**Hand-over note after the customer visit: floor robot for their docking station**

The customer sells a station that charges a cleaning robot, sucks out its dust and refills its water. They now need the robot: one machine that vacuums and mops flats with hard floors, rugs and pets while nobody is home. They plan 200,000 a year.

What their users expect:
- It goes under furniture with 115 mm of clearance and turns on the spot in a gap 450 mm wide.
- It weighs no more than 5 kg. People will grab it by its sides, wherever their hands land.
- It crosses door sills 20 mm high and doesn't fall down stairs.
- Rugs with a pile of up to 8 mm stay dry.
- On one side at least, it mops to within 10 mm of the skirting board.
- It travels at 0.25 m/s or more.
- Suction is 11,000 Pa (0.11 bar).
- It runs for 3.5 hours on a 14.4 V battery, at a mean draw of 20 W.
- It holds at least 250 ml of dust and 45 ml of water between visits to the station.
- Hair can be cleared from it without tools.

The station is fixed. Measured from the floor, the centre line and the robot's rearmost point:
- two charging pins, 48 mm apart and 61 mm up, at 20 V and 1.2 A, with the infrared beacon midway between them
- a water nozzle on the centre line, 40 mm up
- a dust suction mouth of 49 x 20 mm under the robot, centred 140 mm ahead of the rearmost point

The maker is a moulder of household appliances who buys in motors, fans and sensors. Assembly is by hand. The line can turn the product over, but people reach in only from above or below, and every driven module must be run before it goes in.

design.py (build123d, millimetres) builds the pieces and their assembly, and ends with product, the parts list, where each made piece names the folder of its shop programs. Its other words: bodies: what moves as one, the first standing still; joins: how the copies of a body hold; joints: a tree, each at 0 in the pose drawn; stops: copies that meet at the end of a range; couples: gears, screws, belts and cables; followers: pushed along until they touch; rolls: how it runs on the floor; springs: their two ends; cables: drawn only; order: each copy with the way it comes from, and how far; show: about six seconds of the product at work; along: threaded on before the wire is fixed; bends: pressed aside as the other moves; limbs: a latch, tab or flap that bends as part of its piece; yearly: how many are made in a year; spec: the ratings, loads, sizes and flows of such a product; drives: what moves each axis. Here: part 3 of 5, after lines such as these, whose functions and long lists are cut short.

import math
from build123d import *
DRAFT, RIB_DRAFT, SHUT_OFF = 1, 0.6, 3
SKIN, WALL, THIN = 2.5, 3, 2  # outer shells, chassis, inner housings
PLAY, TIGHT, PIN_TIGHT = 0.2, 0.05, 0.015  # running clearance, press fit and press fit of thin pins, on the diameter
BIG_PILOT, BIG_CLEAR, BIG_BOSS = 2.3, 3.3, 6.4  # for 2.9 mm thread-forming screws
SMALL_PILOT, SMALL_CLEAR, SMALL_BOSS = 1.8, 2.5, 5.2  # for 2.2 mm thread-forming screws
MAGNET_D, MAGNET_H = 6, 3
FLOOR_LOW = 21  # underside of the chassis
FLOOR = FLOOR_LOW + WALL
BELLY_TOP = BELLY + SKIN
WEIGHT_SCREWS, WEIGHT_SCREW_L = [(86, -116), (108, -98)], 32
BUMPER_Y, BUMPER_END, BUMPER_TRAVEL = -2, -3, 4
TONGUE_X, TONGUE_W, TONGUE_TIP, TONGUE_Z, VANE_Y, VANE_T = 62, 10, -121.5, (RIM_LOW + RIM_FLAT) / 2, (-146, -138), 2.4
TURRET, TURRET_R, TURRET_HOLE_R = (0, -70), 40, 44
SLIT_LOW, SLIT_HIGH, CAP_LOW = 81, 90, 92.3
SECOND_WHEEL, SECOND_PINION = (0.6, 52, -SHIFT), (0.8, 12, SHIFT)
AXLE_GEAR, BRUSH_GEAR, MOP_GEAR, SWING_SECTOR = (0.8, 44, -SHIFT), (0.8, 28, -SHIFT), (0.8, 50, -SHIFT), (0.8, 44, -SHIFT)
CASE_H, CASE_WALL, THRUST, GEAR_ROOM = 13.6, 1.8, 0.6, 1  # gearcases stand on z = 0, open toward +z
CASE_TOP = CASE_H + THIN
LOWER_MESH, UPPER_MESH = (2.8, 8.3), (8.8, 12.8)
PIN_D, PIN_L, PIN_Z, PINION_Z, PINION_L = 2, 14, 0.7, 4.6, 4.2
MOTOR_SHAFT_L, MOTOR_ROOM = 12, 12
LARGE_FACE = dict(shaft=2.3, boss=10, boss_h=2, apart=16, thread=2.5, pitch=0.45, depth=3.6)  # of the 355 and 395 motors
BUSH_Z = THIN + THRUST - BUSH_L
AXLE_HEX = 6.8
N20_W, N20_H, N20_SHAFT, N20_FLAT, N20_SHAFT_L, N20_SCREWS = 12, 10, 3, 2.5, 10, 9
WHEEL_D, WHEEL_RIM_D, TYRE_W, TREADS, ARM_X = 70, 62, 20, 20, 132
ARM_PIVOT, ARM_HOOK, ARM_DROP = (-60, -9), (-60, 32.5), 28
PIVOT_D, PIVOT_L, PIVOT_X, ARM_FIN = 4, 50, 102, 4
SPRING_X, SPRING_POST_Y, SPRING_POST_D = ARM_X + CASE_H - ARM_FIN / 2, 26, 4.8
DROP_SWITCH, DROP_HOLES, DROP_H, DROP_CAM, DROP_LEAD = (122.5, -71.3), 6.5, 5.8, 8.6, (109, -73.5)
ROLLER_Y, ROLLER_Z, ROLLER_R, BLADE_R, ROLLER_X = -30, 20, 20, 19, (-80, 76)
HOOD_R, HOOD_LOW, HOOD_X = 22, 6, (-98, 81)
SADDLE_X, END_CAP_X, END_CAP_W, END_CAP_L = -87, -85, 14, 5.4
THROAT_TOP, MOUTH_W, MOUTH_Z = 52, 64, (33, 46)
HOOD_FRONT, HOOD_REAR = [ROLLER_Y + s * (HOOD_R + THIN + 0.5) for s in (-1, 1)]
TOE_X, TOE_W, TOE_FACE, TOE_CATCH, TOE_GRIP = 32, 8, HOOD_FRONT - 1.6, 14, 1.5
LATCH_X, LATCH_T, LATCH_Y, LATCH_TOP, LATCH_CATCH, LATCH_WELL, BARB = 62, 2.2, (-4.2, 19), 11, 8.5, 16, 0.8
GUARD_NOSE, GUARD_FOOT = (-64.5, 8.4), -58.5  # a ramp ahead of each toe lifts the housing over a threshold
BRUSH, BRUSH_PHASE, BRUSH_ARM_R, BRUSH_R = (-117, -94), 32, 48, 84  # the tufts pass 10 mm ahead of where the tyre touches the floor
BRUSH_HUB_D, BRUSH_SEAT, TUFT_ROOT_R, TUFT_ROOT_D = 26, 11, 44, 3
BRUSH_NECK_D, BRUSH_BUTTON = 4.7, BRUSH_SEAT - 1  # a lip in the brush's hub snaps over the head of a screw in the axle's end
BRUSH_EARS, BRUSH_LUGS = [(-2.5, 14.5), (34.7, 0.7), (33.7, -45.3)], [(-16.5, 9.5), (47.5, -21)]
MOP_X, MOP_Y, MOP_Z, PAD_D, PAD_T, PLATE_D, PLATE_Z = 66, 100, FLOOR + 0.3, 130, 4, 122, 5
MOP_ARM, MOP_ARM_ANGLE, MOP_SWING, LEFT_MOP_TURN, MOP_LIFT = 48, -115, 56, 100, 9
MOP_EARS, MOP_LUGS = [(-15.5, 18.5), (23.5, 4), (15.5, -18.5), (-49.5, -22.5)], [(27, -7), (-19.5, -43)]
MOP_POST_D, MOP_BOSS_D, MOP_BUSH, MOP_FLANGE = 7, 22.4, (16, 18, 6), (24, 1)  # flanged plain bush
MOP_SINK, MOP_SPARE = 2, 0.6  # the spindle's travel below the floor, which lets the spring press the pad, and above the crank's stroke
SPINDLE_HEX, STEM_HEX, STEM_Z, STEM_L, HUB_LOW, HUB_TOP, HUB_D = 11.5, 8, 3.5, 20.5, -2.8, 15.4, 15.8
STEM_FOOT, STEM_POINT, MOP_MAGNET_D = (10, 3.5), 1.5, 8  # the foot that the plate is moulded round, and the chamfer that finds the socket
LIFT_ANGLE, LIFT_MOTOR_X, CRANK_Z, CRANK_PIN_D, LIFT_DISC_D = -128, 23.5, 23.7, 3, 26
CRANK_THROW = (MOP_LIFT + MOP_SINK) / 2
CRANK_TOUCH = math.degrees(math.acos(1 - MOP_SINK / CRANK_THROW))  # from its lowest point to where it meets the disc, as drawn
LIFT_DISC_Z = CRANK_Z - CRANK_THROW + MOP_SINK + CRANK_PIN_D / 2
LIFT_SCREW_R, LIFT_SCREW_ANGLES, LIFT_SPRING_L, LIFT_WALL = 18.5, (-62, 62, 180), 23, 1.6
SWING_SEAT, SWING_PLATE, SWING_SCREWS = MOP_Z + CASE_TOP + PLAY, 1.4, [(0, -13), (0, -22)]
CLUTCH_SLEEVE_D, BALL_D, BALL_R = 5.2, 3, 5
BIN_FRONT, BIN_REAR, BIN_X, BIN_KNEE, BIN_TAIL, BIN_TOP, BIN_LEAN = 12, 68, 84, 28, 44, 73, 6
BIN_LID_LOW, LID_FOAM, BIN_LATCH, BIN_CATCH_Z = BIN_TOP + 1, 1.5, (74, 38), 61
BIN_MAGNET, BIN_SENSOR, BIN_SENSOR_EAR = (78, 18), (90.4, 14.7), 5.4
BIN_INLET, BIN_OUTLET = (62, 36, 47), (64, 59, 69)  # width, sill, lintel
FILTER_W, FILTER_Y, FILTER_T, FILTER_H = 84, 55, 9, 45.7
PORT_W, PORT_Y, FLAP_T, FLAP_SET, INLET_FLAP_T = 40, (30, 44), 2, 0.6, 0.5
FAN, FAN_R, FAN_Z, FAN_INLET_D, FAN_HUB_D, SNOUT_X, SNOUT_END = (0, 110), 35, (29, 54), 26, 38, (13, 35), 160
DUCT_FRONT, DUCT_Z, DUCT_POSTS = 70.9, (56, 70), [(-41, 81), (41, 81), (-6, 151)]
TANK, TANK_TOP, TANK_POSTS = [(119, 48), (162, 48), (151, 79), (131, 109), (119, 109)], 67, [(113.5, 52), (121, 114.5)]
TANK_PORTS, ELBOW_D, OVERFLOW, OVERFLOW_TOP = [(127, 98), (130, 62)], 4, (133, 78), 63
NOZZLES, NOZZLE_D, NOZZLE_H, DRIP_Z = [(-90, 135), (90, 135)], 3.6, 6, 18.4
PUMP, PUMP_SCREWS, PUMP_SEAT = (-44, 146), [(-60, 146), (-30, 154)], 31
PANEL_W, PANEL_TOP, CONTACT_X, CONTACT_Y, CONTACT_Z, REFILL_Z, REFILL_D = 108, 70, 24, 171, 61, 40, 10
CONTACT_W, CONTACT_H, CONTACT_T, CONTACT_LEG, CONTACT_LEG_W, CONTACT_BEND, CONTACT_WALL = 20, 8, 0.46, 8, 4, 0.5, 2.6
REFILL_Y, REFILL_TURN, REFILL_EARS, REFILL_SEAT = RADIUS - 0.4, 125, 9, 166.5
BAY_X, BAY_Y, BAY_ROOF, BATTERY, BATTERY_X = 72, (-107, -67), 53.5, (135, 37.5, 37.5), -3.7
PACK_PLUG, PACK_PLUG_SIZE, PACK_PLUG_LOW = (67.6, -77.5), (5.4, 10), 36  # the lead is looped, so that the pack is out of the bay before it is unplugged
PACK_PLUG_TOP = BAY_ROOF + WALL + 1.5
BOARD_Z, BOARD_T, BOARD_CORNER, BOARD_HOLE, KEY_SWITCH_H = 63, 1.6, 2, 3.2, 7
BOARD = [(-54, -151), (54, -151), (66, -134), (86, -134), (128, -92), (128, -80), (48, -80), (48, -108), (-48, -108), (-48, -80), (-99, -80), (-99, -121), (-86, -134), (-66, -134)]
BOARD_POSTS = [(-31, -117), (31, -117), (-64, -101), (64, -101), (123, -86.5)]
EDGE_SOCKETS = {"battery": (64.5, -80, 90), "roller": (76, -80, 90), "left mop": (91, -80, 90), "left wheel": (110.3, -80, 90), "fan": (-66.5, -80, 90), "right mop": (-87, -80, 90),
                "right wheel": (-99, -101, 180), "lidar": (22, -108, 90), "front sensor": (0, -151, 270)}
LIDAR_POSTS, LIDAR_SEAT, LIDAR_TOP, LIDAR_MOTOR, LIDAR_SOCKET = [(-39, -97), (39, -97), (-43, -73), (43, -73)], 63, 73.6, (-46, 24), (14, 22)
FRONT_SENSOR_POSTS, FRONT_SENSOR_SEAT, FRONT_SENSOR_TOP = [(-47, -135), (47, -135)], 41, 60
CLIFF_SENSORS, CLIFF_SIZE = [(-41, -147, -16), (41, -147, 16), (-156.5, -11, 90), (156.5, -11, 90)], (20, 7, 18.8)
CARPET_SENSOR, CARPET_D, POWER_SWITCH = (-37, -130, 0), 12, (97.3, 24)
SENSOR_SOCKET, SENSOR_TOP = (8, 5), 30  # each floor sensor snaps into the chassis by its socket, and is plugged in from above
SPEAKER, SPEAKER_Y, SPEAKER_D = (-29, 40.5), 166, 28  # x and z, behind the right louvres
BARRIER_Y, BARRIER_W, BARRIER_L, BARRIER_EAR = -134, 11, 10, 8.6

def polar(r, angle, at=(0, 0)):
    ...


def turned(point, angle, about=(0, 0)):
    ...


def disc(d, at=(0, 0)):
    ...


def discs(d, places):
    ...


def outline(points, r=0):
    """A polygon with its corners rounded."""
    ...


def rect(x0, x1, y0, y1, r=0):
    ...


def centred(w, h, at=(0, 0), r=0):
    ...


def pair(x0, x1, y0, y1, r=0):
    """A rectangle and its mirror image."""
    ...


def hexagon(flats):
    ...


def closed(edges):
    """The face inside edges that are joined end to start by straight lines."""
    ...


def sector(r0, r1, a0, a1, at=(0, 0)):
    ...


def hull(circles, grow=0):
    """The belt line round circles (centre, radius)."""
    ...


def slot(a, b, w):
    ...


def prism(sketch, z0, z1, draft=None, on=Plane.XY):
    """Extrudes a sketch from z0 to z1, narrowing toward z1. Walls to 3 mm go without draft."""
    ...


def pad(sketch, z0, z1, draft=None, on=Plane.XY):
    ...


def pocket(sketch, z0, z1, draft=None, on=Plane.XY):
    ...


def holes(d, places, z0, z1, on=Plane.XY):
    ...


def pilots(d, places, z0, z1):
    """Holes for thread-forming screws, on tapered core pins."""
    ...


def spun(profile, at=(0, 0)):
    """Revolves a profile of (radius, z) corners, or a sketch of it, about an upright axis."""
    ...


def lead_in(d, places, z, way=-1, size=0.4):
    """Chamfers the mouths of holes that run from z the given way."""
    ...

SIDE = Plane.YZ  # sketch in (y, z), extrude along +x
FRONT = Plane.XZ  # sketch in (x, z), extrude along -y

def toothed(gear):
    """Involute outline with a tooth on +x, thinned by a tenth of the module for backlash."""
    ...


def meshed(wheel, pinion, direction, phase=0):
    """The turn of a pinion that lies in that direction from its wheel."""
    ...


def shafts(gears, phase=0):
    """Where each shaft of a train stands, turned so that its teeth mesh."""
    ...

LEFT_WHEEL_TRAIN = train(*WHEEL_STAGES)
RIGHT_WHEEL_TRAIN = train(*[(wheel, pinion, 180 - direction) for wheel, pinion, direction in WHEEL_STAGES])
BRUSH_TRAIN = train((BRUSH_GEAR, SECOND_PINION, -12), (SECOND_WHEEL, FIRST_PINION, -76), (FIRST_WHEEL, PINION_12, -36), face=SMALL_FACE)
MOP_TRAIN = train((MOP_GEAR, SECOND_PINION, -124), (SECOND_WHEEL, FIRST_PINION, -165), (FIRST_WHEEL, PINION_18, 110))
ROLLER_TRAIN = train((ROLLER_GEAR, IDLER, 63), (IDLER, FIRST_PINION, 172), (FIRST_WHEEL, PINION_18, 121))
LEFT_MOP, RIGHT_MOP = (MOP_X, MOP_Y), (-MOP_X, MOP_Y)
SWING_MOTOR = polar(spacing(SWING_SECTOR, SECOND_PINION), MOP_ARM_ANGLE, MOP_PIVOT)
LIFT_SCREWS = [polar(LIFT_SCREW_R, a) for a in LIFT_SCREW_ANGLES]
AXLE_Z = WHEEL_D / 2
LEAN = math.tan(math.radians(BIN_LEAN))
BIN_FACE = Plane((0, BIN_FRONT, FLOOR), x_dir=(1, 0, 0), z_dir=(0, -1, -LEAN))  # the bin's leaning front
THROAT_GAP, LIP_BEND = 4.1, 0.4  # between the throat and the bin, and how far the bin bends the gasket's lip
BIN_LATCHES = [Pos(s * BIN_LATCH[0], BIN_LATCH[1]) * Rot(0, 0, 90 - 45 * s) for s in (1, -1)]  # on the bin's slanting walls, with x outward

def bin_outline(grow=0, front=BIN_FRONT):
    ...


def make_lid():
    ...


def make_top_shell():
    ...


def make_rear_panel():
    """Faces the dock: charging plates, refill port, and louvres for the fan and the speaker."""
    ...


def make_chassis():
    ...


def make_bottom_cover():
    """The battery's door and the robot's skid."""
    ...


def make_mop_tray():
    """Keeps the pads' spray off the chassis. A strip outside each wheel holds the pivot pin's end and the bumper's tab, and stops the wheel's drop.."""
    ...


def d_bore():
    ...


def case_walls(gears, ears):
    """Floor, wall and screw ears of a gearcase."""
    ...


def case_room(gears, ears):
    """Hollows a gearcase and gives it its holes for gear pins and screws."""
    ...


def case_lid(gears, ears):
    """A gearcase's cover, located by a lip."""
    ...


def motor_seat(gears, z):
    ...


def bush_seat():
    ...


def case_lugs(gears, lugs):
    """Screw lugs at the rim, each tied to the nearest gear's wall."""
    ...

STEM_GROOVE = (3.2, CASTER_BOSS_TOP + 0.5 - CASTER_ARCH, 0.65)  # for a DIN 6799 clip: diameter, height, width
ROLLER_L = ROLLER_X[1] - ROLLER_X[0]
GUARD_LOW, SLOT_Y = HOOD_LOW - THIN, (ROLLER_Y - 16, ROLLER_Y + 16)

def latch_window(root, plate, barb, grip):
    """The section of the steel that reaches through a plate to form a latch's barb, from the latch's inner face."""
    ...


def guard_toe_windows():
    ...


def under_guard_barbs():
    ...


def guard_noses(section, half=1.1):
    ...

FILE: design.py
def make_roller_guard():
    (x0, x1), (nose_y, nose_z), (tip, root) = HOOD_X, GUARD_NOSE, LATCH_Y
    cap_low, well, face = ROLLER_Z - END_CAP_W / 2, LATCH_X + LATCH_WELL, LATCH_X + LATCH_T
    with BuildPart() as guard:
        pad([rect(x0, x1, HOOD_FRONT, 12, 2) - disc(2 * (BRUSH_ARM_R + 1.4), BRUSH), *pair(TOE_X - TOE_W, TOE_X + TOE_W, GUARD_FOOT, HOOD_FRONT + 3),
             *pair(LATCH_X - 4.5, well + SKIN, 0, root + SKIN)], GUARD_LOW, HOOD_LOW)
        add(guard_noses([(GUARD_FOOT, GUARD_LOW), (GUARD_FOOT + 1, HOOD_LOW), (GUARD_FOOT + 1, nose_z + 0.8), (nose_y, nose_z + 0.8), (nose_y, nose_z)]))
        pad(rect(ROLLER_X[0], ROLLER_X[1], SLOT_Y[1], SLOT_Y[1] + THIN), GUARD_LOW, GUARD_LOW - 1.5)
        pocket(rect(SADDLE_X + 1, x1 - 4.5, *SLOT_Y, 1), GUARD_LOW, HOOD_LOW)
        # hollow scoop that leads the dirt up to the mouth
        scoop = lambda inset, low: prism(outline([(-9.5 + inset, low), (7.4 - inset, low), (3.4 - inset, MOUTH_Z[0] - 4 * inset), (1.8 - inset / 2, MOUTH_Z[0] - 4 * inset)]), -40, 40, 0, SIDE)[0] \
            & prism(centred(72 - 2 * inset, 60), low, MOUTH_Z[0])[0]
        add(scoop(0, HOOD_LOW))
        add(scoop(1.8, GUARD_LOW), mode=Mode.SUBTRACT)
        # a pad under the end cap, and a finger behind it
        pad(rect(SADDLE_X - 2.2, SADDLE_X - 0.2, ROLLER_Y - 4, ROLLER_Y + 4), HOOD_LOW, cap_low - 0.05, RIB_DRAFT)
        pad(rect(END_CAP_X - END_CAP_L - THIN - 0.1, END_CAP_X - END_CAP_L - 0.1, ROLLER_Y - 5, ROLLER_Y + 5), HOOD_LOW, ROLLER_Z + 3, RIB_DRAFT)
        # pegs inside the housing's end walls
        pad([centred(THIN, 4, (x, ROLLER_Y + y)) for x in (x0 + 1.5 * THIN + PLAY, x1 - 1.5 * THIN - PLAY) for y in (-10.5, 20.3)], HOOD_LOW, HOOD_LOW + 2.4)
        # toes, each over a window through which the mould forms its barb
        toe = [(0, HOOD_LOW), (2.3, HOOD_LOW), (2.1, TOE_CATCH + 2.5), (-0.5, TOE_CATCH + 2.5), (-TOE_GRIP - 0.1, TOE_CATCH + 0.6), (-TOE_GRIP - 0.1, TOE_CATCH + 0.05), (-0.1, TOE_CATCH + 0.05)]
        for s in (1, -1):
            pad(outline([(TOE_FACE - u, z) for u, z in toe]), s * TOE_X - TOE_W / 2, s * TOE_X + TOE_W / 2, 0, SIDE)
        # latches, each a blade in a walled finger well
        pad(pair(LATCH_X - 4.5, well + SKIN, 0, root + SKIN), HOOD_LOW, LATCH_TOP, RIB_DRAFT)
        pocket(pair(LATCH_X - 2.4, well, HOOD_REAR, root, 1), GUARD_LOW, LATCH_TOP, -RIB_DRAFT)
        pad(pair(LATCH_X, face, tip, root + 1), GUARD_LOW, LATCH_TOP, RIB_DRAFT)
        pad(pair(well + PLAY, well + SKIN - PLAY, HOOD_REAR + 2 * PLAY, 1), HOOD_LOW, HOOD_LOW + 2)  # lugs behind the housing keep the toes hooked
        barb = [(-1, GUARD_LOW), (0, GUARD_LOW), (PLAY + BARB, LATCH_CATCH), (PLAY + BARB, LATCH_CATCH + 0.5), (-0.1, LATCH_TOP), (-1, LATCH_TOP)]
        pad([outline([(s * (face + u), z) for u, z in barb]) for s in (1, -1)], -tip - 0.1, -tip - 3, 0, FRONT)
        add(guard_toe_windows() + under_guard_barbs(), mode=Mode.SUBTRACT)
    return guard.part


LIP_H, LIP_T = 5, 1


def make_guard_lip():
    with BuildPart() as lip:
        pad(centred(ROLLER_L - 4, LIP_H, r=0.6), 0, LIP_T)
    return lip.part


# ---- Side brush
def make_brush_gearcase():
    with BuildPart() as case:
        case_walls(BRUSH_TRAIN, BRUSH_EARS)
        case_lugs(BRUSH_TRAIN, BRUSH_LUGS)
        case_room(BRUSH_TRAIN, BRUSH_EARS)
        bush_seat()
    return case.part


def make_brush_gear_cover():
    with BuildPart() as cover:
        case_lid(BRUSH_TRAIN, BRUSH_EARS)
        motor_seat(BRUSH_TRAIN, CASE_H)
    return cover.part


BRUSH_LOW, BRUSH_ARM_TOP = 7.4, 11.2


def make_side_brush():
    r, top = BRUSH_HUB_D / 2, FLOOR + BUSH_Z - PLAY
    arm = outline([(r - 3, -2.6), (BRUSH_ARM_R - 10, -2), (BRUSH_ARM_R - 5, -3.6), (BRUSH_ARM_R, -2.8), (BRUSH_ARM_R, 2.8), (BRUSH_ARM_R - 5, 3.6), (BRUSH_ARM_R - 10, 2), (r - 3, 2.6)])
    with BuildPart() as brush:
        add(spun([(3.3, BRUSH_LOW - 1), (r - 4, BRUSH_LOW - 1), (r, BRUSH_LOW), (r - 0.3, top - 1), (r - 2, top - 1), (r - 2.3, BRUSH_LOW + 2), (6.2, BRUSH_LOW + 2), (6, top), (0, top),
                  (0, BRUSH_BUTTON), (3.2, BRUSH_BUTTON)]))
        pad([Rot(0, 0, a) * (arm - disc(2 * r - 2)) for a in (0, 120, 240)], BRUSH_LOW, BRUSH_ARM_TOP)
        pocket(hexagon(AXLE_HEX + 0.1), top, BRUSH_SEAT, RIB_DRAFT)
        holes(BRUSH_NECK_D + PLAY, [(0, 0)], BRUSH_BUTTON, BRUSH_SEAT)
        holes(TUFT_ROOT_D + 0.05, [polar(TUFT_ROOT_R, a) for a in (0, 120, 240)], BRUSH_LOW, BRUSH_ARM_TOP - 1)
    return brush.part


def make_tuft():
    """Nylon bristles, bent by the floor and fanning out into five strands."""
    upper = Edge.make_spline([(BRUSH_ARM_R, BRUSH_LOW, 0), (58, 3.7, 0), (70, 1.9, 0), (BRUSH_R, 1, 0)])
    lower = Edge.make_spline([(BRUSH_R, 0.1, 0), (70, 0.2, 0), (58, 1.5, 0), (BRUSH_ARM_R, BRUSH_LOW - 2.3, 0)])
    side = closed([Edge.make_line((TUFT_ROOT_R - 2, BRUSH_LOW, 0), upper @ 0), upper, lower, Edge.make_line(lower @ 1, (TUFT_ROOT_R - 2, BRUSH_LOW - 2.3, 0))])
    strands = [p for y in (-4.6, -2.3, 0, 2.3, 4.6) for p in ((BRUSH_R - 0.5 - abs(y) / 5, y - 0.8), (BRUSH_R - 0.5 - abs(y) / 5, y + 0.8), (BRUSH_R - 9, 0.8 * (y + 1.15)))][:-1]
    with BuildPart() as tuft:
        pad(side, -7, 7, 0, FRONT)
        add(prism(outline([(TUFT_ROOT_R - 2, -2), (62, -2.2), *strands, (62, 2.2), (TUFT_ROOT_R - 2, 2)]), -1, 12, 0), mode=Mode.INTERSECT)
        pad(disc(TUFT_ROOT_D, (TUFT_ROOT_R, 0)), BRUSH_LOW - 1, BRUSH_ARM_TOP - 1.2, 0)
    return tuft.part


# ---- Mop modules
def mop_bush_seat():
    """The bush's flange lies under the gear, which shuts it in."""
    (_, outer, length), (flange_d, flange_t), top = MOP_BUSH, MOP_FLANGE, THIN + THRUST
    pad(disc(MOP_BOSS_D), 0, top - length)
    holes(outer - TIGHT, [(0, 0)], top - length, THIN)
    holes(flange_d + 0.4, [(0, 0)], THIN, top - flange_t)
    lead_in(outer, [(0, 0)], top - flange_t)


def make_mop_gearcase():
    with BuildPart() as case:
        case_walls(MOP_TRAIN, MOP_EARS)
        case_lugs(MOP_TRAIN, MOP_LUGS)
        case_room(MOP_TRAIN, MOP_EARS)
        mop_bush_seat()
    return case.part


def make_mop_swing_arm():
    pivot = polar(MOP_ARM, MOP_ARM_ANGLE)
    with BuildPart() as arm:
        case_walls(MOP_TRAIN, MOP_EARS)
        pad(disc(MOP_POST_D + 5.4, pivot), CASE_H, 0)
        pad(Pos(*pivot) * (toothed(SWING_SECTOR) & sector(4, 25, 140, 360 + MOP_ARM_ANGLE + 13)), CASE_H, CASE_H - ARM_FIN, 0)
        case_room(MOP_TRAIN, MOP_EARS)
        mop_bush_seat()
        pocket(disc(MOP_POST_D + PLAY, pivot), 0, CASE_H, RIB_DRAFT)
        lead_in(MOP_POST_D + PLAY, [pivot], 0, 1)
    return arm.part


def make_mop_gear_cover():
    screws = [turned(at, LIFT_ANGLE) for at in LIFT_SCREWS]
    with BuildPart() as cover:
        case_lid(MOP_TRAIN, MOP_EARS)
        motor_seat(MOP_TRAIN, CASE_H)
        pad(discs(SMALL_BOSS, screws), CASE_H, LOWER_MESH[1] + 0.3)  # these also keep the gear down
        holes(SMALL_PILOT, screws, CASE_TOP, CASE_H - 3.8)
        pocket([disc(HUB_D + 0.3), disc(9.6, polar(MOP_ARM, MOP_ARM_ANGLE))], CASE_H, CASE_TOP)  # the hub, and a notch for the pivot's washer
        pad([Rot(0, 0, LIFT_ANGLE) * centred(1.6, 9, (LIFT_MOTOR_X + x, 0)) for x in (1, 7.5)], CASE_TOP, CRANK_Z - N20_H / 2)  # under the lift motor
        pad(Rot(0, 0, LIFT_ANGLE) * centred(THIN, 3, (LIFT_DISC_D / 2 + 1.6, 3.9)), CASE_TOP, CRANK_Z - CRANK_THROW + 0.2)  # the crank finds its zero against this lug
    return cover.part


SPINDLE_LOW = HUB_LOW - MOP_LIFT - MOP_SPARE - THIN
SOCKET_TOP = STEM_Z + STEM_L - MOP_Z
SPINDLE_SEAT, DISC_HEX = SOCKET_TOP + MAGNET_H + 4, 6.4  # where the lift disc stands in the spindle


def make_mop_spindle():
    with BuildPart() as spindle:
        pad(disc(15), SPINDLE_LOW, SPINDLE_LOW + THIN)
        pad(hexagon(SPINDLE_HEX), SPINDLE_LOW + THIN, HUB_TOP, RIB_DRAFT)
        pocket(hexagon(STEM_HEX + 0.55), SPINDLE_LOW, SOCKET_TOP + MAGNET_H, RIB_DRAFT)
        lead_in(STEM_HEX, [(0, 0)], SPINDLE_LOW, 1, 2.2)
        holes(SMALL_CLEAR, [(0, 0)], SOCKET_TOP + MAGNET_H, SPINDLE_SEAT)
        pocket(hexagon(DISC_HEX + 0.1), HUB_TOP, SPINDLE_SEAT, RIB_DRAFT)
    return spindle.part


def make_lift_disc():
    with BuildPart() as part:
        pad(disc(LIFT_DISC_D), LIFT_DISC_Z, LIFT_DISC_Z + THIN)
        pad(disc(15.2) - disc(12), LIFT_DISC_Z, HUB_TOP + MOP_SINK)
        pad(hexagon(DISC_HEX + 0.1), LIFT_DISC_Z, SPINDLE_SEAT, RIB_DRAFT)
        pad(disc(4), LIFT_DISC_Z + THIN, LIFT_DISC_Z + THIN + 3)
        pilots(SMALL_PILOT, [(0, 0)], SPINDLE_SEAT, LIFT_DISC_Z + 1)
    return part.part


def make_lift_crank():
    """On the gearmotor's shaft, with the motor's face at z = 0."""
    throw, web = (0, -CRANK_THROW), LIFT_MOTOR_X - LIFT_DISC_D / 2 - 0.4
    with BuildPart() as crank:
        pad(hull([((0, 0), 3.3), (throw, 1.9)]), web, web - THIN)
        pad(disc(6.6), web - THIN, 1)
        pad(disc(CRANK_PIN_D, throw), web, web + 5, 0)
        pocket(d_bore(), 1, web, 0)
    return crank.part


SPRING_SEAT = LIFT_DISC_Z + THIN + 0.8


def lift_motor_room():
    return prism(rect(0, LIFT_MOTOR_X + 12, -N20_W / 2 - 0.25, N20_W / 2 + 0.25), CASE_TOP, CRANK_Z + N20_H / 2)[0]

def make_lift_cap():
    """Seats the pressure spring and shuts in the lift motor, which lies along +x."""
    room, motor_top, spring_top = LIFT_DISC_Z + THIN + MOP_LIFT + 1.2, CRANK_Z + N20_H / 2, SPRING_SEAT + LIFT_SPRING_L
    with BuildPart() as cap:
        pad([disc(LIFT_DISC_D + 5), rect(0, LIFT_MOTOR_X + 1.6, -9.8, 9.8)], CASE_TOP, room + LIFT_WALL)
        pad(rect(0, LIFT_MOTOR_X + 11.3, -7.9, 7.9), CASE_TOP, motor_top + LIFT_WALL)
        pad(disc(13.4), room + LIFT_WALL, spring_top + LIFT_WALL)
        pad([slot((0, 0), at, 6) for at in LIFT_SCREWS], CASE_TOP, CASE_TOP + THIN)
        pocket([disc(LIFT_DISC_D + 1.8), rect(0, LIFT_MOTOR_X, -8.2, 8.2)], CASE_TOP, room)
        add(lift_motor_room(), mode=Mode.SUBTRACT)
        pocket(disc(10), room, spring_top)
        pad(rect(LIFT_MOTOR_X - 1.2, LIFT_MOTOR_X - 0.05, -8.4, 8.4), room, CRANK_Z + 3.7, RIB_DRAFT)  # stops ahead of the gearbox and behind it
        pad([rect(LIFT_MOTOR_X + 9.05, LIFT_MOTOR_X + 11, s * 5, s * 7) for s in (1, -1)], motor_top, CRANK_Z + 3.6)
        holes(SMALL_CLEAR, LIFT_SCREWS, CASE_TOP, CASE_TOP + THIN)
    return cap.part


def make_swing_bracket():
    with BuildPart() as bracket:
        pad(hull([((0, 0), 7.5), (SWING_SCREWS[-1], 4.5)]), 0, SWING_PLATE, DRAFT)
        pad(pair(N20_H / 2 + 0.1, N20_H / 2 + 1.5, -5, 2), SWING_PLATE, SWING_PLATE + 3, DRAFT)
        holes(4.2, [(0, 0)], 0, SWING_PLATE)
        holes(1.8, [(0, s * N20_SCREWS / 2) for s in (1, -1)], 0, SWING_PLATE)
        holes(BIG_CLEAR, SWING_SCREWS, 0, SWING_PLATE)
    return bracket.part


def make_mop_plate():
    r, top, hub_top = PLATE_D / 2, PLATE_Z + THIN, MOP_Z + SPINDLE_LOW
    with BuildPart() as plate:
        add(spun([(0, PLATE_Z - 3), (16.5, PLATE_Z - 3), (17, PLATE_Z), (r, PLATE_Z), (r, top + 1), (r - THIN, top + 1), (r - THIN, top), (15, top), (14.7, PLATE_Z - 1),
                  (7, PLATE_Z - 1), (6.8, hub_top), (0, hub_top)]))
        pad([Rot(0, 0, a) * rect(15.5, r - 1, -0.7, 0.7) for a in range(0, 360, 60)], top, top + 1)
        pad([Rot(0, 0, a) * rect(6, 16, -0.7, 0.7) for a in range(0, 360, 60)], PLATE_Z - 1, top)
        pocket([sector(36, 47, a + 6, a + 54) for a in range(0, 360, 60)], PLATE_Z, top)  # lets the water through to the pad
        add(Pos(0, 0, STEM_Z) * make_mop_stem(), mode=Mode.SUBTRACT)  # moulded round the stem's foot
    return plate.part


def make_mop_stem():
    (foot_d, foot_h), corner = STEM_FOOT, STEM_HEX / math.sqrt(3)
    with BuildPart() as stem:
        pad(hexagon(STEM_HEX), foot_h, STEM_L, 0)
        add(spun([(0, 0), (corner + STEM_L - STEM_POINT, 0), (corner - STEM_POINT, STEM_L), (0, STEM_L)]), mode=Mode.INTERSECT)
        pad(disc(foot_d), 0, foot_h, 0)
    return stem.part


def ring(outer, inner, thickness):
    with BuildPart() as part:
        pad(disc(outer) - disc(inner), 0, thickness, 0)
    return part.part


def make_mop_pad():
    return ring(PAD_D, 36, PAD_T)


# ---- Dust and water
def bin_body(inset):
    return prism(bin_outline(-inset, 0), FLOOR + inset, BIN_TOP, -DRAFT)[0] - prism(centred(300, 300), -inset, 30, 0, BIN_FACE)[0]


def bin_windows():
    (inlet_w, *inlet_z), (outlet_w, *outlet_z) = BIN_INLET, BIN_OUTLET
    return prism(rect(-inlet_w / 2, inlet_w / 2, *inlet_z, 3), -BIN_FRONT - 2, 40, -RIB_DRAFT, FRONT) + prism(rect(-outlet_w / 2, outlet_w / 2, *outlet_z, 2), 2.5 - BIN_REAR, -120, -RIB_DRAFT, FRONT)


BIN_SPREAD, BIN_CATCH = (BIN_TOP - FLOOR) * math.tan(math.radians(DRAFT)), 2  # how far the rim and the catches stand outside the foot
BIN_LID_FRONT = BIN_FRONT - (BIN_TOP - FLOOR) * LEAN


def bin_rim(grow):
    """The outline of the bin's top edge."""
    return bin_outline(BIN_SPREAD + grow, BIN_LID_FRONT + BIN_SPREAD)


def make_dust_bin():
    low, half = FLOOR + THIN, FILTER_W / 2
    with BuildPart() as box:
        add(bin_body(0))
        chamfer(box.faces().sort_by(Axis.Z)[0].edges().sort_by(Axis.Y)[0], 1.2)  # rides over the throat's gasket
        pad([at * rect(-1, BIN_CATCH, -6, 6) for at in BIN_LATCHES], BIN_TOP, BIN_CATCH_Z, RIB_DRAFT)
        add(bin_body(THIN), mode=Mode.SUBTRACT)
        pad(disc(MAGNET_D + 3.4, BIN_MAGNET), low, FLOOR + MAGNET_H + 1.8)
        holes(MAGNET_D + 0.1, [BIN_MAGNET], FLOOR, FLOOR + MAGNET_H)
        # ribs guide the filter and hold its foot, and its gasket bears on the rear wall
        ribs = [*pair(half - 5, BIN_X, FILTER_Y - 2.3, FILTER_Y - 0.1), *pair(half + 0.1, half + 2.3, FILTER_Y - 1, BIN_REAR)]
        add([rib & bin_body(1) for rib in prism(ribs, low, BIN_TOP - 5, RIB_DRAFT)])
        add(bin_windows(), mode=Mode.SUBTRACT)
        # the emptying port, in a sloping seat that bends the flap and so keeps it shut
        pad(outline([(PORT_Y[0] - 2.5, FLOOR), (PORT_Y[0] - 2.5, FLOOR - FLAP_SET), (PORT_Y[1] + 1, FLOOR)]), -PORT_W / 2 - 2.5, PORT_W / 2 + 2.5, 0, SIDE)
        pocket(rect(-PORT_W / 2, PORT_W / 2, *PORT_Y, 3), FLOOR - 1, low)
    return box.part


BIN_HOOK_BACK = [(1.4, BIN_LID_LOW), (1.55, BIN_CATCH_Z + 0.5), (5.5, BIN_CATCH_Z - 3.3)]  # it flares into a tab, which a fingertip draws up with 5 N


def bin_hooks(section, sides=None):
    """A section on the inner face of both latches: as wide as they are, or as the steel between its tapering sides."""
    solid = prism(outline([(BIN_CATCH + PLAY + u, z) for u, z in section]), -(6 if sides else 4), 6 if sides else 4, 0, FRONT)[0]
    return [at * (solid & prism(centred(40, 10.2), *sides, SHUT_OFF)[0] if sides else solid) for at in BIN_LATCHES]


def bin_latch_windows():
    return bin_hooks(latch_window(BIN_LID_LOW, BIN_LID_LOW + THIN, BIN_CATCH_Z - 0.05, 1), (BIN_LID_LOW + THIN, BIN_CATCH_Z - 1))


def make_bin_lid():
    low, top, filter_top = BIN_LID_LOW, BIN_LID_LOW + THIN, FLOOR + THIN + FILTER_H + PLAY
    with BuildPart() as lid:
        # a deep, tapered lip finds the rim before the stays meet the filter
        pad(bin_rim(-2.2), low, low - 2)
        pad(bin_rim(-2.2), low - 2, low - 6, 14)
        pocket(bin_rim(-4.2), low, low - 6, -RIB_DRAFT)
        pocket(rect(-BIN_X, BIN_X, FILTER_Y - 5, BIN_REAR + 5), low, low - 6, -DRAFT)
        pad([bin_rim(1), *[at * rect(0, BIN_CATCH + PLAY + 1.4, -7.5, 7.5) for at in BIN_LATCHES]], low, top)
        stay = FILTER_Y + FILTER_H * math.tan(math.radians(DRAFT)) - 0.1
        stays = [(stay + 6, low), (stay + 5.8, filter_top), (stay, filter_top), (stay - 0.05, filter_top - 1.5), (stay - 1.2, filter_top - 3.5), (stay - 4, filter_top - 3.5), (stay - 5, low)]
        add([prism(outline(stays), x - 1, x + 1, 0, SIDE)[0] for x in (-28, 28)])  # press the filter's head home
        pad(centred(43, 30, (0, 30), 7), low, top - 16)  # wells for finger and thumb
        pocket([centred(18, 26, (x, 30), 5) for x in (-10.3, 10.3)], top, top - 14)
        barb = [(5.5, BIN_CATCH_Z - 4.5), (4.4, BIN_CATCH_Z - 4.5), (-1, BIN_CATCH_Z - 0.5), (-1, BIN_CATCH_Z - 0.05), (-0.1, BIN_CATCH_Z - 0.05)]
        add(bin_hooks([(0, low), *BIN_HOOK_BACK, *barb]))
        add(bin_latch_windows(), mode=Mode.SUBTRACT)
    return lid.part


def make_lid_gasket():
    with BuildPart() as part:
        pad(bin_rim(0.9) - bin_rim(-2.1), 0, LID_FOAM)
    return part.part


INLET_FLAP = (BIN_INLET[0] + 6, BIN_INLET[1] - 3, BIN_INLET[2] + 7)  # width, foot and head


def make_inlet_flap():
    """Glued along its head, it lies on the inside of the leaning wall until the air lifts it."""
    width, foot, head = INLET_FLAP
    with BuildPart() as flap:
        pad(rect(-width / 2, width / 2, foot - FLOOR, head - FLOOR, 2), 0, INLET_FLAP_T)
    return flap.part


def make_bin_flap():
    """Glued along its rear edge; the dock's suction draws it open."""
    with BuildPart() as flap:
        pad(rect(-PORT_W / 2 - 3, PORT_W / 2 + 3, PORT_Y[0] - 3, PORT_Y[1] + 8, 3), 0, FLAP_T)
    return flap.part


def gasket(w, h, border_w, border_h, thickness):
    with BuildPart() as part:
        pad(centred(w + 2 * border_w, h + 2 * border_h, r=3) - centred(w, h, r=2), 0, thickness, 0)
    return part.part


def make_throat_gasket():
    """A thin lip that slides on the bin as the housing floats. It presses with 0.3 N, which doesn't hold the housing up, and the suction draws it tight."""
    height, reach, flare, lip = MOUTH_Z[1] - MOUTH_Z[0], THROAT_GAP + LIP_BEND, 33, 0.9
    with BuildPart() as part:
        pad(centred(MOUTH_W + 6, height + 6, r=6), 0, reach, -flare)
        pocket(centred(MOUTH_W + 5.2, height + 5.2, r=5.6), lip, reach, -flare)
        pocket(centred(MOUTH_W, height, r=3), 0, lip)
    return part.part


def make_filter_gasket():
    return gasket(FILTER_W - 8, FILTER_H - 6.4, 3.8, 3.1, 3)


def make_duct_gasket():
    return gasket(BIN_OUTLET[0], BIN_OUTLET[2] - BIN_OUTLET[1], 5, 3.1, 3)


def make_fan_gasket():
    return ring(44, FAN_INLET_D + 2, 3)


def make_fan_mount():
    return ring(56, FAN_HUB_D, 7)


def make_battery_pad():
    with BuildPart() as part:
        pad(centred(24, 32, r=2), 0, 2)
    return part.part


def duct_outline(inset=0):
    return hull([(FAN, 23), ((-36, DUCT_FRONT + 3), 3), ((36, DUCT_FRONT + 3), 3)], -inset)


def duct_mouth():
    return prism(centred(BIN_OUTLET[0] + 1.4, 8, (0, DUCT_FRONT)), DUCT_Z[1], BIN_OUTLET[1], SHUT_OFF)[0]


def make_fan_duct():
    low, top = DUCT_Z
    with BuildPart() as duct:
        pad(duct_outline(), top, low)
        pad([slot(at, (at[0] / 3, min(at[1], FAN[1] + 10)), 8) for at in DUCT_POSTS], top, top - THIN)
        pocket(duct_outline(THIN), top, low + THIN)
        add(duct_mouth(), mode=Mode.SUBTRACT)
        holes(FAN_INLET_D + 2, [FAN], low, low + THIN)
        holes(BIG_CLEAR, DUCT_POSTS, top, top - THIN)
    return duct.part


def make_duct_lid():
    with BuildPart() as lid:
        pad(duct_outline(), DUCT_Z[1], DUCT_Z[1] + THIN)
        pad((duct_outline(THIN + 0.1) - duct_outline(THIN + 0.9)) - centred(100, 12, (0, DUCT_FRONT)), DUCT_Z[1], DUCT_Z[1] - 1)
    return lid.part


def tank_outline(inset=0):
    return Face(outline(TANK, 5).outer_wire().offset_2d(-inset)) if inset else outline(TANK, 5)


def make_water_tank():
    with BuildPart() as tank:
        pad(tank_outline(), TANK_TOP, FLOOR, RIB_DRAFT)
        pad([slot(at, port, 7) for at, port in zip(TANK_POSTS, TANK_PORTS[::-1])], TANK_TOP, TANK_TOP - THIN)
        pocket(tank_outline(1.6), TANK_TOP, FLOOR + 1.6, RIB_DRAFT)
        holes(BIG_CLEAR, TANK_POSTS, TANK_TOP, TANK_TOP - THIN)
        pad(disc(8.4, OVERFLOW), FLOOR + 1.6, OVERFLOW_TOP, RIB_DRAFT)
        pad(disc(8.4, OVERFLOW), FLOOR, DRIP_Z, RIB_DRAFT)
        pocket(disc(5.6, OVERFLOW), DRIP_Z, OVERFLOW_TOP, RIB_DRAFT)
    return tank.part


def make_tank_lid():
    with BuildPart() as lid:
        pad(tank_outline(), TANK_TOP, TANK_TOP + 1.6)
        pad([tank_outline(1.7) - tank_outline(2.9), *discs(ELBOW_D + 3, TANK_PORTS)], TANK_TOP, TANK_TOP - 1.5)
        holes(ELBOW_D + 0.1, TANK_PORTS, TANK_TOP + 1.6, TANK_TOP - 1.5)
    return lid.part


def make_main_board():
    with BuildPart() as board:
        pad(outline(BOARD, BOARD_CORNER), 0, BOARD_T)
        holes(BOARD_HOLE, BOARD_POSTS, 0, BOARD_T)
        holes(3, [polar(-5.2, 90, EDGE_SOCKETS["battery"])], 0, BOARD_T)  # for the socket's peg
    return board.part


# wire, outside diameter, active coils, free length, fitted length
WHEEL_SPRING = (0.7, 7, 50, 36, SPRING_POST_Y - SPRING_POST_D / 2 - ARM_HOOK[0] - 2.1)  # 7 N at the tyre, just less than the weight on it while the pads press, so the arm stays on its stop
WHEEL_SPRING_TENSION = 1.5  # N, wound in; both lengths are those of the coils, and the hooks reach on round horn and post
BUMPER_SPRING = (0.4, 5, 8, 16, BAY_Y[0] - WALL - TONGUE_TIP)  # 1.5 N at rest and 2.8 N at the stop
MOP_SPRING = (0.6, 8.5, 9, 34.5, LIFT_SPRING_L)  # 3.5 N on the pad, with its own weight
CLUTCH_SPRING = (0.5, 2.9, 9, 10, 2 * BALL_R - 2.3)  # 11 N on each ball


def coil(spring):
    wire, outer, _, _, fitted = spring
    return ring(outer, outer - 2 * wire, fitted)


def make_wheel_spring():
    return coil(WHEEL_SPRING)


def make_bumper_spring():
    return coil(BUMPER_SPRING)


def make_clutch_spring():
    return coil(CLUTCH_SPRING)


def make_mop_spring():
    return coil(MOP_SPRING)


# ---- Bought parts, modelled to their sizes
def screw(d, length, head_d, head_h, point):
    with BuildPart() as part:
        add(spun([(0, -length), (d / 2 - point * 0.4, -length), (d / 2, point - length), (d / 2, 0), (head_d / 2, 0), (head_d / 2, head_h * 0.5), (head_d * 0.32, head_h), (0, head_h)]))
        pocket(centred(head_d * 0.5, 0.2 * d) + centred(0.2 * d, head_d * 0.5), head_h, head_h * 0.3)
    return part.part


def make_chassis_screw():
    return screw(2.9, 9.5, 5.5, 2.4, 2.3)


def make_cover_screw():
    return screw(2.9, 8, 5.5, 2.4, 2.3)


def make_weight_screw():
    return screw(2.9, WEIGHT_SCREW_L, 5.5, 2.4, 2.3)


def make_switch_screw():
    return screw(1.9, 10, 3.6, 1.6, 1.5)


def make_spindle_screw():
    """Countersunk; the top of its head lies on z = 0."""
    with BuildPart() as part:
        add(spun([(0, -13), (0.4, -13), (1.1, -11.4), (1.1, -1.1), (1.9, -0.3), (1.9, 0), (0, 0)]))
        pocket(centred(1.9, 0.45) + centred(0.45, 1.9), 0, -0.9)
    return part.part


def make_mop_magnet():
    with BuildPart() as magnet:
        add(spun([(1.2, MAGNET_H), (1.2, 1.2), (2.4, 0), (MOP_MAGNET_D / 2, 0), (MOP_MAGNET_D / 2, MAGNET_H)]))
    return magnet.part


def make_mop_bush():
    """The top of its flange lies on z = 0."""
    (bore, outer, length), (flange_d, flange_t) = MOP_BUSH, MOP_FLANGE
    with BuildPart() as bush:
        add(spun([(bore / 2, 0), (flange_d / 2, 0), (flange_d / 2, -flange_t), (outer / 2, -flange_t), (outer / 2, -length), (bore / 2, -length)]))
    return bush.part


def make_case_screw():
    return screw(2.2, 6.5, 4.2, 1.8, 1.8)


def make_rim_screw():
    return screw(2.2, 9.5, 4.2, 1.8, 1.8)


def make_motor_screw():
    return screw(2.5, 5, 5, 2.1, 0.4)


def make_brush_motor_screw():
    return screw(2, 4, 4, 1.6, 0.35)


def make_gearmotor_screw():
    return screw(1.6, 3, 3.2, 1.3, 0.3)


def dowel(d, length, edge=0.2):
    with BuildPart() as part:
        Cylinder(d / 2, length, align=(Align.CENTER, Align.CENTER, Align.MIN))
        chamfer(part.edges().filter_by(GeomType.CIRCLE), edge)
    return part.part


def knurl(d, z0, z1):
    pad(outline([polar(d / 2 + (0.02, -0.1)[k % 2], 15 * k) for k in range(24)]), z0, z1, 0)


def knurled_pin(d, length, knurled):
    with BuildPart() as part:
        add(dowel(d, length, 0.3))
        pocket(disc(d + 1) - disc(d - 0.3), 0.4, knurled, 0)
        knurl(d, 0.4, knurled)
    return part.part


def make_clutch_ball():
    with BuildPart() as ball:
        Sphere(BALL_D / 2)
    return ball.part


def make_stem_clip():
    with BuildPart() as clip:
        pad(disc(7) - disc(STEM_GROOVE[0]) - rect(0, 4, -1.3, 1.3), 0, 0.6)
    return clip.part


def can_motor(d, length, face=LARGE_FACE, encoder=False):
    """A brushed motor; its face lies on z = 0 and its shaft points up."""
    with BuildPart() as motor:
        pad(disc(d), 0, 4 - length, 0)
        fillet(motor.faces().sort_by(Axis.Z)[-1].edges(), 0.9)
        pad(disc(d - 1), 4 - length, -length, 0)
        pad(disc(face["boss"]), 0, face["boss_h"])
        holes(face["shaft"] + 0.04, [(0, 0)], face["boss_h"], -3)
        holes(face["thread"], [(s * face["apart"] / 2, 0) for s in (1, -1)], 0, -face["depth"])
        pad([disc(8), *pair(d / 3 - 0.3, d / 3 + 0.3, -1.4, 1.4)], -length, -length - (1 if encoder else 2.4))
        if encoder:  # Hall board and magnet disc
            pad(disc(d - 2), -length - 1, -length - 2.2)
            pad(disc(14), -length - 2.2, -length - 4.2)
    return motor.part


MOTOR_CANS = [(27.7, 28)] * 4 + [(24.4, 18), (27.7, 47)]  # diameter and length: wheels, mops, side brush, roller


def make_motor_shaft(face=LARGE_FACE):
    d = face["shaft"]
    with BuildPart() as shaft:
        pad(disc(d), -2.9, PINION_Z, 0)
        knurl(d, PINION_Z, MOTOR_SHAFT_L - 0.6)
        pad(disc(d - 0.3), MOTOR_SHAFT_L - 0.6, MOTOR_SHAFT_L)
    return shaft.part


def make_gearmotor():
    """N20 motor with its gearbox and encoder; its face lies on z = 0."""
    with BuildPart() as motor:
        pad(centred(N20_W, N20_H), 0, -9, 0)
        pad(disc(N20_W) & centred(N20_W + 1, N20_H), -9, -24, 0)
        pad(disc(5), -24, -26)
        pad(centred(N20_W, N20_H), -26, -27)
        pad(disc(7.6), -27, -31, 0)
        pad(disc(4), 0, 0.8)
        holes(N20_SHAFT + 0.06, [(0, 0)], 0.8, -4)
        holes(1.6, [(s * N20_SCREWS / 2, 0) for s in (1, -1)], 0, -2)
    return motor.part


def make_gearmotor_shaft():
    with BuildPart() as shaft:
        pad(disc(N20_SHAFT), -3.9, N20_SHAFT_L, 0)
        pocket(rect(-2, 2, N20_FLAT - N20_SHAFT / 2, 2), 1, N20_SHAFT_L, 0)
    return shaft.part


def make_lidar_base():
    ears = [(x - TURRET[0], y - TURRET[1]) for x, y in LIDAR_POSTS]
    with BuildPart() as base:
        pad(hull([((0, 0), 35), (LIDAR_MOTOR, 13)]), LIDAR_SEAT, LIDAR_TOP, 0)
        pad([slot((0, 0), at, 8) for at in ears], LIDAR_SEAT, LIDAR_SEAT + THIN)
        holes(7.6, ears, LIDAR_SEAT + THIN, LIDAR_TOP)
        holes(BIG_CLEAR, ears, LIDAR_SEAT, LIDAR_SEAT + THIN)
        pad(disc(24.4, LIDAR_MOTOR), LIDAR_SEAT, LIDAR_SEAT - 10, 0)
        pad(centred(10, 6, LIDAR_SOCKET), LIDAR_SEAT, LIDAR_SEAT - 5, 0)  # socket
        holes(25.1, [(0, 0)], LIDAR_TOP, LIDAR_SEAT + 3)
    return base.part


def make_lidar_head():
    with BuildPart() as head:
        add(spun([(0, LIDAR_SEAT + 3.1), (12.5, LIDAR_SEAT + 3.1), (12.5, LIDAR_TOP + 0.2), (32, LIDAR_TOP + 0.2), (32, 98), (30.5, 99.5), (0, 99.5)]))
        holes(7, [(x, (SLIT_LOW + SLIT_HIGH) / 2) for x in (-9, 9)], 27, 33, FRONT)  # laser and lens
    return head.part


IMPELLER_D, IMPELLER_Z = 60, (43, 51.5)


def make_fan_body():
    (low, top), (x0, x1) = FAN_Z, SNOUT_X
    with BuildPart() as fan:
        pad(disc(2 * FAN_R), low, top, 0)
        pad(rect(x0, x1, 0, SNOUT_END - FAN[1]), low + 3, top - 1, 0)
        pad(disc(FAN_HUB_D), low, FLOOR + 1.5, 0)
        pad(centred(5, 12, FAN_SOCKET), top, top + 2)
        pocket([disc(2 * FAN_R - 3), rect(x0 + 1.5, x1 - 1.5, 0, SNOUT_END)], low + 5, top - 2.2, 0)
        pad(disc(FAN_HUB_D - 4), low, IMPELLER_Z[0] - 0.3, 0)
        holes(FAN_INLET_D, [(0, 0)], top - 3, top)
        holes(4.06, [(0, 0)], low, IMPELLER_Z[0])
    return fan.part


def make_fan_impeller():
    low, top = IMPELLER_Z
    blade = sector(19.5, 20.3, 32, 104, (12, -2))
    with BuildPart() as impeller:
        pad(disc(IMPELLER_D), low, low + 1.2)
        pad([Rot(0, 0, a) * blade for a in range(0, 360, 40)], low + 1.2, top - 1.2, 0)
        pad(disc(IMPELLER_D) - disc(FAN_INLET_D - 2), top - 1.2, top)
        add(prism(disc(IMPELLER_D), FAN_Z[0], top, 0), mode=Mode.INTERSECT)
        pad(disc(4), FAN_Z[0] + 0.1, low, 0)
    return impeller.part


def make_battery():
    length, width, height = BATTERY
    with BuildPart() as pack:
        pad(centred(width, height, r=9), -length / 2, length / 2, 0, SIDE)
    return pack.part


def make_pack_connector():
    """A mated pair. Its flange lies on the bay's roof, and two ears spring out under it."""
    (w, length), top = PACK_PLUG_SIZE, BAY_ROOF + WALL
    with BuildPart() as connector:
        pad(centred(w, length), top, PACK_PLUG_LOW, 0)
        pad(centred(w, length + 2.6), top, PACK_PLUG_TOP)
        snap_ears(length, BAY_ROOF - 0.05, 3)
    return connector.part


def snap_ears(across, z, width, way=-1):
    """Two sprung ears behind a panel whose far face lies at z."""
    pad([outline([(s * across / 2, z), (s * (across / 2 + 0.6), z), (s * across / 2, z + 4 * way)]) for s in (1, -1)], -width / 2, width / 2, 0, SIDE)


def make_filter():
    height = FILTER_H
    pleats = [(x, (1.5, FILTER_T - 1.5)[x // 3 % 2]) for x in range(-39, 40, 3)]
    with BuildPart() as element:
        pad(rect(-FILTER_W / 2, FILTER_W / 2, 0, FILTER_T), 0, height, 0)
        pocket(rect(-FILTER_W / 2 + 4, FILTER_W / 2 - 4, -1, FILTER_T + 1), 3, height - 3, 0)
        pad(outline([(x, y - 0.4) for x, y in pleats] + [(x, y + 0.4) for x, y in pleats[::-1]]), 3, height - 3, 0)
        pad(rect(-10, 10, -8, 2, 2), height - 3, height)  # a pull tab, which lands on the bin's rim if the filter is put in the wrong way round
    return element.part


PUMP_BARBS = [(15, -5, 62), (15, 0, 62), (-15, -5, 62)]  # tips of the inlet and the two outlets
PUMP_TAGS, FAN_SOCKET = [(x, -12, 29) for x in (-3, 3)], (-27, 12)


def make_pump():
    ears = [(x - PUMP[0], y - PUMP[1]) for x, y in PUMP_SCREWS]
    with BuildPart() as pump:
        pad(disc(20), FLOOR + 1.5, 56, 0)
        pad([slot((0, 0), at, 8) for at in ears], PUMP_SEAT, PUMP_SEAT + THIN)
        holes(BIG_CLEAR, ears, PUMP_SEAT, PUMP_SEAT + THIN)
        pad(disc(23), 56, 69, 0)
        for x, y, z in PUMP_BARBS:
            pad(disc(3, (y, z)), 0, x, 0, SIDE)
        for x, y, z in PUMP_TAGS:
            pad(rect(x - 1, x + 1, y, 0), z - 0.3, z + 0.3)
    return pump.part


ELBOW_TAIL = 8


def make_elbow():
    """A stem that points down from z = 0 and ends in a barb, and a barb toward +x."""
    with BuildPart() as elbow:
        pad(disc(ELBOW_D), -3, 0)
        pad(disc(3), -3, -ELBOW_TAIL, 0)
        pad(disc(5.5), 0, 5, 0)
        pad(disc(3, (0, 2.8)), 0, 9, 0, SIDE)
        holes(1.8, [(0, 0)], -ELBOW_TAIL, 3.6)
        holes(1.8, [(0, 2.8)], 0, 9, SIDE)
    return elbow.part


def make_refill_valve():
    """Its mouth lies on z = 0 and faces up; the barb points to -x."""
    with BuildPart() as valve:
        pad(disc(REFILL_D), 0, -14, 0)
        pad(disc(3, (0, -11)), 0, -11, 0, SIDE)
        ears, seat = [(0, s * REFILL_EARS) for s in (1, -1)], REFILL_SEAT - REFILL_Y
        pad(slot(*ears, 6), seat, seat - 1.5)
        holes(SMALL_CLEAR, ears, seat, seat - 1.5)
        pocket(disc(7), 0, -5, 20)
    return valve.part


def make_dock_receiver():
    with BuildPart() as eye:
        pad(disc(6), 0, -CONTACT_WALL)
        pad(centred(10, 8), -CONTACT_WALL, -6, 0)
    return eye.part


def make_front_sensor():
    with BuildPart() as sensor:
        pad(rect(-43, 43, -156, -144, 2), FRONT_SENSOR_SEAT, FRONT_SENSOR_TOP, 0)
        pad([slot(at, (math.copysign(38, at[0]), -148), 7.5) for at in FRONT_SENSOR_POSTS], FRONT_SENSOR_SEAT, FRONT_SENSOR_SEAT + THIN)
        holes(BIG_CLEAR, FRONT_SENSOR_POSTS, FRONT_SENSOR_SEAT, FRONT_SENSOR_SEAT + THIN)
        pad(discs(9, [(x, 51) for x in (-34, 0, 34)]), 156, 158, on=FRONT)  # two line lasers and their receiver
    return sensor.part


def make_wall_sensor():
    """Its screw hole is the origin; it has two eyes on each side, so that it serves left and right."""
    with BuildPart() as sensor:
        pad(rect(-3, 3, -18, -5, 1), 0, 14, 0)
        pad(slot((0, 0), (0, -8), 6), 0, THIN)
        holes(BIG_CLEAR, [(0, 0)], 0, THIN)
        for x in (-3, 2):
            holes(4, [(-14.5, 8), (-8.5, 8)], x, x + 1, SIDE)
    return sensor.part


def sensor_socket():
    pad(centred(*SENSOR_SOCKET), FLOOR_LOW, SENSOR_TOP, 0)
    snap_ears(SENSOR_SOCKET[1], FLOOR + 0.05, 4, 1)


def make_cliff_sensor():
    length, width, low = CLIFF_SIZE
    with BuildPart() as sensor:
        pad(centred(length, width), FLOOR_LOW, low, 0)
        pad(centred(length - 5.4, width - 0.4, r=1), low, low - 2.6)
        holes(4, [(-3.5, 0), (3.5, 0)], low - 2.6, low - 2)
        sensor_socket()
    return sensor.part


def make_carpet_sensor():
    with BuildPart() as sensor:
        pad(disc(CARPET_D), FLOOR_LOW, BELLY_TOP + PLAY, 0)
        sensor_socket()
    return sensor.part


def make_light_barrier():
    with BuildPart() as barrier:
        pad(centred(BARRIER_W, BARRIER_L) - rect(-1.7, 1.7, -BARRIER_L, 1.5), 0, 6, 0)
        pad(slot((0, BARRIER_L / 2), (0, BARRIER_EAR), 5) - disc(SMALL_CLEAR, (0, BARRIER_EAR)), 3, 3 + THIN)
    return barrier.part


def make_bin_sensor():
    with BuildPart() as sensor:
        pad(centred(4.8, 8), 0, 6, 0)
        pad(slot((1, 0), (BIN_SENSOR_EAR, 0), 5) - disc(SMALL_CLEAR, (BIN_SENSOR_EAR, 0)), 3, 3 + THIN)
    return sensor.part


LEVER_HINGE, LEVER_TRAVEL = (-5.4, 5.3), 11


def make_drop_switch():
    with BuildPart() as case:
        pad(rect(-6.4, 6.4, -1.5, 4.6), 0, DROP_H, 0)
        pad(disc(2, (LEVER_HINGE[0], LEVER_HINGE[1] - 0.3)), 0, DROP_H, 0)
        holes(1.3, [LEVER_HINGE], 1.2, 4.6)
        pocket(rect(LEVER_HINGE[0], -3, 4.8, 7), 1.2, 4.6, 0)
        holes(2, [(s * DROP_HOLES / 2, 0) for s in (1, -1)], 0, DROP_H)
        pad([rect(x - 0.25, x + 0.25, -5, -1.5) for x in (-5.08, 0, 5.08)], 2.3, 3.5)
    return case.part


def make_drop_switch_lever():
    """Drawn free."""
    with BuildPart() as lever:
        pad([Pos(*LEVER_HINGE) * Rot(0, 0, LEVER_TRAVEL) * s for s in (disc(1.2), rect(0, 10.8, -0.15, 0.15), disc(1.1, (10, 0)))], 1.3, 4.5, 0)
    return lever.part


def make_key_switch():
    with BuildPart() as body:
        pad(centred(6, 6), 0, 3.5, 0)
        pad([centred(9, 0.7, (0, y)) for y in (-2.25, 2.25)], 0, 0.3)
        holes(3.6, [(0, 0)], 3.5, 2.45)
    return body.part


def make_key_switch_button():
    with BuildPart() as button:
        pad(disc(3.5), 2.7, KEY_SWITCH_H, 0)
    return button.part


def make_power_switch():
    with BuildPart() as switch:
        pad(centred(8.3, 13.3), 0, -11, 0)
        snap_ears(13.3, -THIN - 0.05, 4)
        pad(pair(1.5, 2.1, -1.5, 1.5), -11, -15, 0)
        pad(centred(10.4, 15), 0, 1.5)
        pad(outline([(-5, 1.5), (5, 1.5), (5, 4), (0, 2.4), (-5, 2)]), -3.5, 3.5, 0, SIDE)
    return switch.part


def make_speaker():
    with BuildPart() as speaker:
        add(spun([(0, 1.2), (12, 0.6), (12, 0), (SPEAKER_D / 2, 0), (SPEAKER_D / 2, 1.5), (11, 3.2), (6.8, 3.2), (6.8, 5), (0, 5)]))
    return speaker.part


def make_hook_tape():
    with BuildPart() as tape:
        pad(disc(PLATE_D - 2) - disc(36) - [sector(36, 47, a + 6, a + 54) for a in range(0, 360, 60)], 0, PLATE_Z - PAD_T)
    return tape.part


# ---- Where the modules stand
def frame(origin, x_dir, z_dir):
    return Plane(origin, x_dir=x_dir, z_dir=z_dir).location


FLIP = Rot(180, 0, 0)
ARMS = [frame((s * ARM_X, 0, AXLE_Z), (0, s, 0), (s, 0, 0)) for s in (1, -1)]  # left, right, as in every pair below
MOPS = [Pos(*LEFT_MOP, MOP_Z) * Rot(0, 0, LEFT_MOP_TURN), Pos(*RIGHT_MOP, MOP_Z)]
LIFTS = [at * Rot(0, 0, LIFT_ANGLE) for at in MOPS]
CRANKS = [at * frame((LIFT_MOTOR_X, 0, CRANK_Z), (0, -1, 0), (-1, 0, 0)) for at in LIFTS]
CRANK_SHAFTS = [at * Rot(0, 0, CRANK_TOUCH) for at in CRANKS]
PLATES = [at * Pos(0, 0, -MOP_Z) for at in MOPS]
BRUSH_CASE = Pos(*BRUSH, FLOOR)
BRUSH_HUB = Pos(*BRUSH) * Rot(0, 0, BRUSH_PHASE)
ROLLER_CASE = frame((HOOD_X[1], ROLLER_Y, ROLLER_Z), (0, 1, 0), (1, 0, 0))
ROLLER = frame((sum(ROLLER_X) / 2, ROLLER_Y, ROLLER_Z), (0, 1, 0), (1, 0, 0))
ROLLER_VEE = ROLLER * Rot(0, 0, 45)
END_CAP = frame((END_CAP_X, ROLLER_Y, ROLLER_Z), (0, -1, 0), (-1, 0, 0))
BUMPER = Pos(0, BUMPER_Y)
SWING = Pos(*SWING_MOTOR, SWING_SEAT + SWING_PLATE) * FLIP
SWING_SHAFT = Pos(*SWING_MOTOR, SWING_SEAT + SWING_PLATE) * Rot(0, 0, meshed(SWING_SECTOR, SECOND_PINION, MOP_ARM_ANGLE)) * FLIP
DROP_SWITCHES = [Pos(s * DROP_SWITCH[0], DROP_SWITCH[1], FLOOR_LOW - DROP_H / 2) * Rot(0, 90 - 90 * s, 0) * Pos(0, 0, -DROP_H / 2) for s in (1, -1)]
REAR = lambda x, y, z: frame((x, y, z), (1, 0, 0), (0, 1, 0))
REFILL = REAR(0, REFILL_Y, REFILL_Z) * Rot(0, 0, REFILL_TURN)
SPEAKER_SEAT = REAR(SPEAKER[0], SPEAKER_Y, SPEAKER[1]) * FLIP
FILTER = Pos(0, FILTER_Y + FILTER_T, FLOOR + THIN) * Rot(-DRAFT, 0, 0) * Pos(0, -FILTER_T, 0)  # leans as the bin's rear wall does
INLET_WALL = BIN_FACE.location * Pos(0, 0, -THIN - INLET_FLAP_T)
ELBOWS = [Pos(*at, TANK_TOP + 1.6) * Rot(0, 0, a) for at, a in zip(TANK_PORTS, (150, 130))]

# name, the body that carries it, its place, its gears, the turn of its output, and whether the motor stands on the cover
TRAINS = [("left wheel", "left arm", ARMS[0], LEFT_WHEEL_TRAIN, 0, False), ("right wheel", "right arm", ARMS[1], RIGHT_WHEEL_TRAIN, 0, False),
          ("left mop", "body", MOPS[0], MOP_TRAIN, 0, True), ("right mop", "swing arm", MOPS[1], MOP_TRAIN, 0, True),
          ("side brush", "body", BRUSH_CASE, BRUSH_TRAIN, BRUSH_PHASE, True), ("roller", "roller housing", ROLLER_CASE, ROLLER_TRAIN, 0, False)]
SHAFTS = [[at * place for place in shafts(gears, phase)] for _, _, at, gears, phase, _ in TRAINS]
MOTORS = [at * Pos(*gears["centres"][-1], CASE_TOP * on_cover) * Rot(0, 0, gears["across"]) * Rot(180 * on_cover, 0, 0) for _, _, at, gears, _, on_cover in TRAINS]
PINIONS = [places[3] * Pos(0, 0, PINION_Z) for places in SHAFTS]


def at_height(places, z, turn=Rot(0, 0, 0), on=Pos(0, 0, 0)):
    return [on * Pos(*at[:2], z) * turn for at in places]


if __name__ == "__main__":
    big_screw, small_screw, motor_screw = make_chassis_screw(), make_case_screw(), make_motor_screw()
    motor_shaft, gearmotor, gearmotor_shaft, magnet = make_motor_shaft(), make_gearmotor(), make_gearmotor_shaft(), dowel(MAGNET_D, MAGNET_H)

    def copies(piece, places):
        return [place * piece for place in places]

    assembly = Compound(children=[
        make_chassis(),  # Chassis-1
        make_top_shell(),  # Top shell-1
        make_lid(),  # Lid-1
        make_bottom_cover(),  # Bottom cover-1
        make_mop_tray(),  # Mop tray-1
        make_rear_panel(),  # Rear panel-1
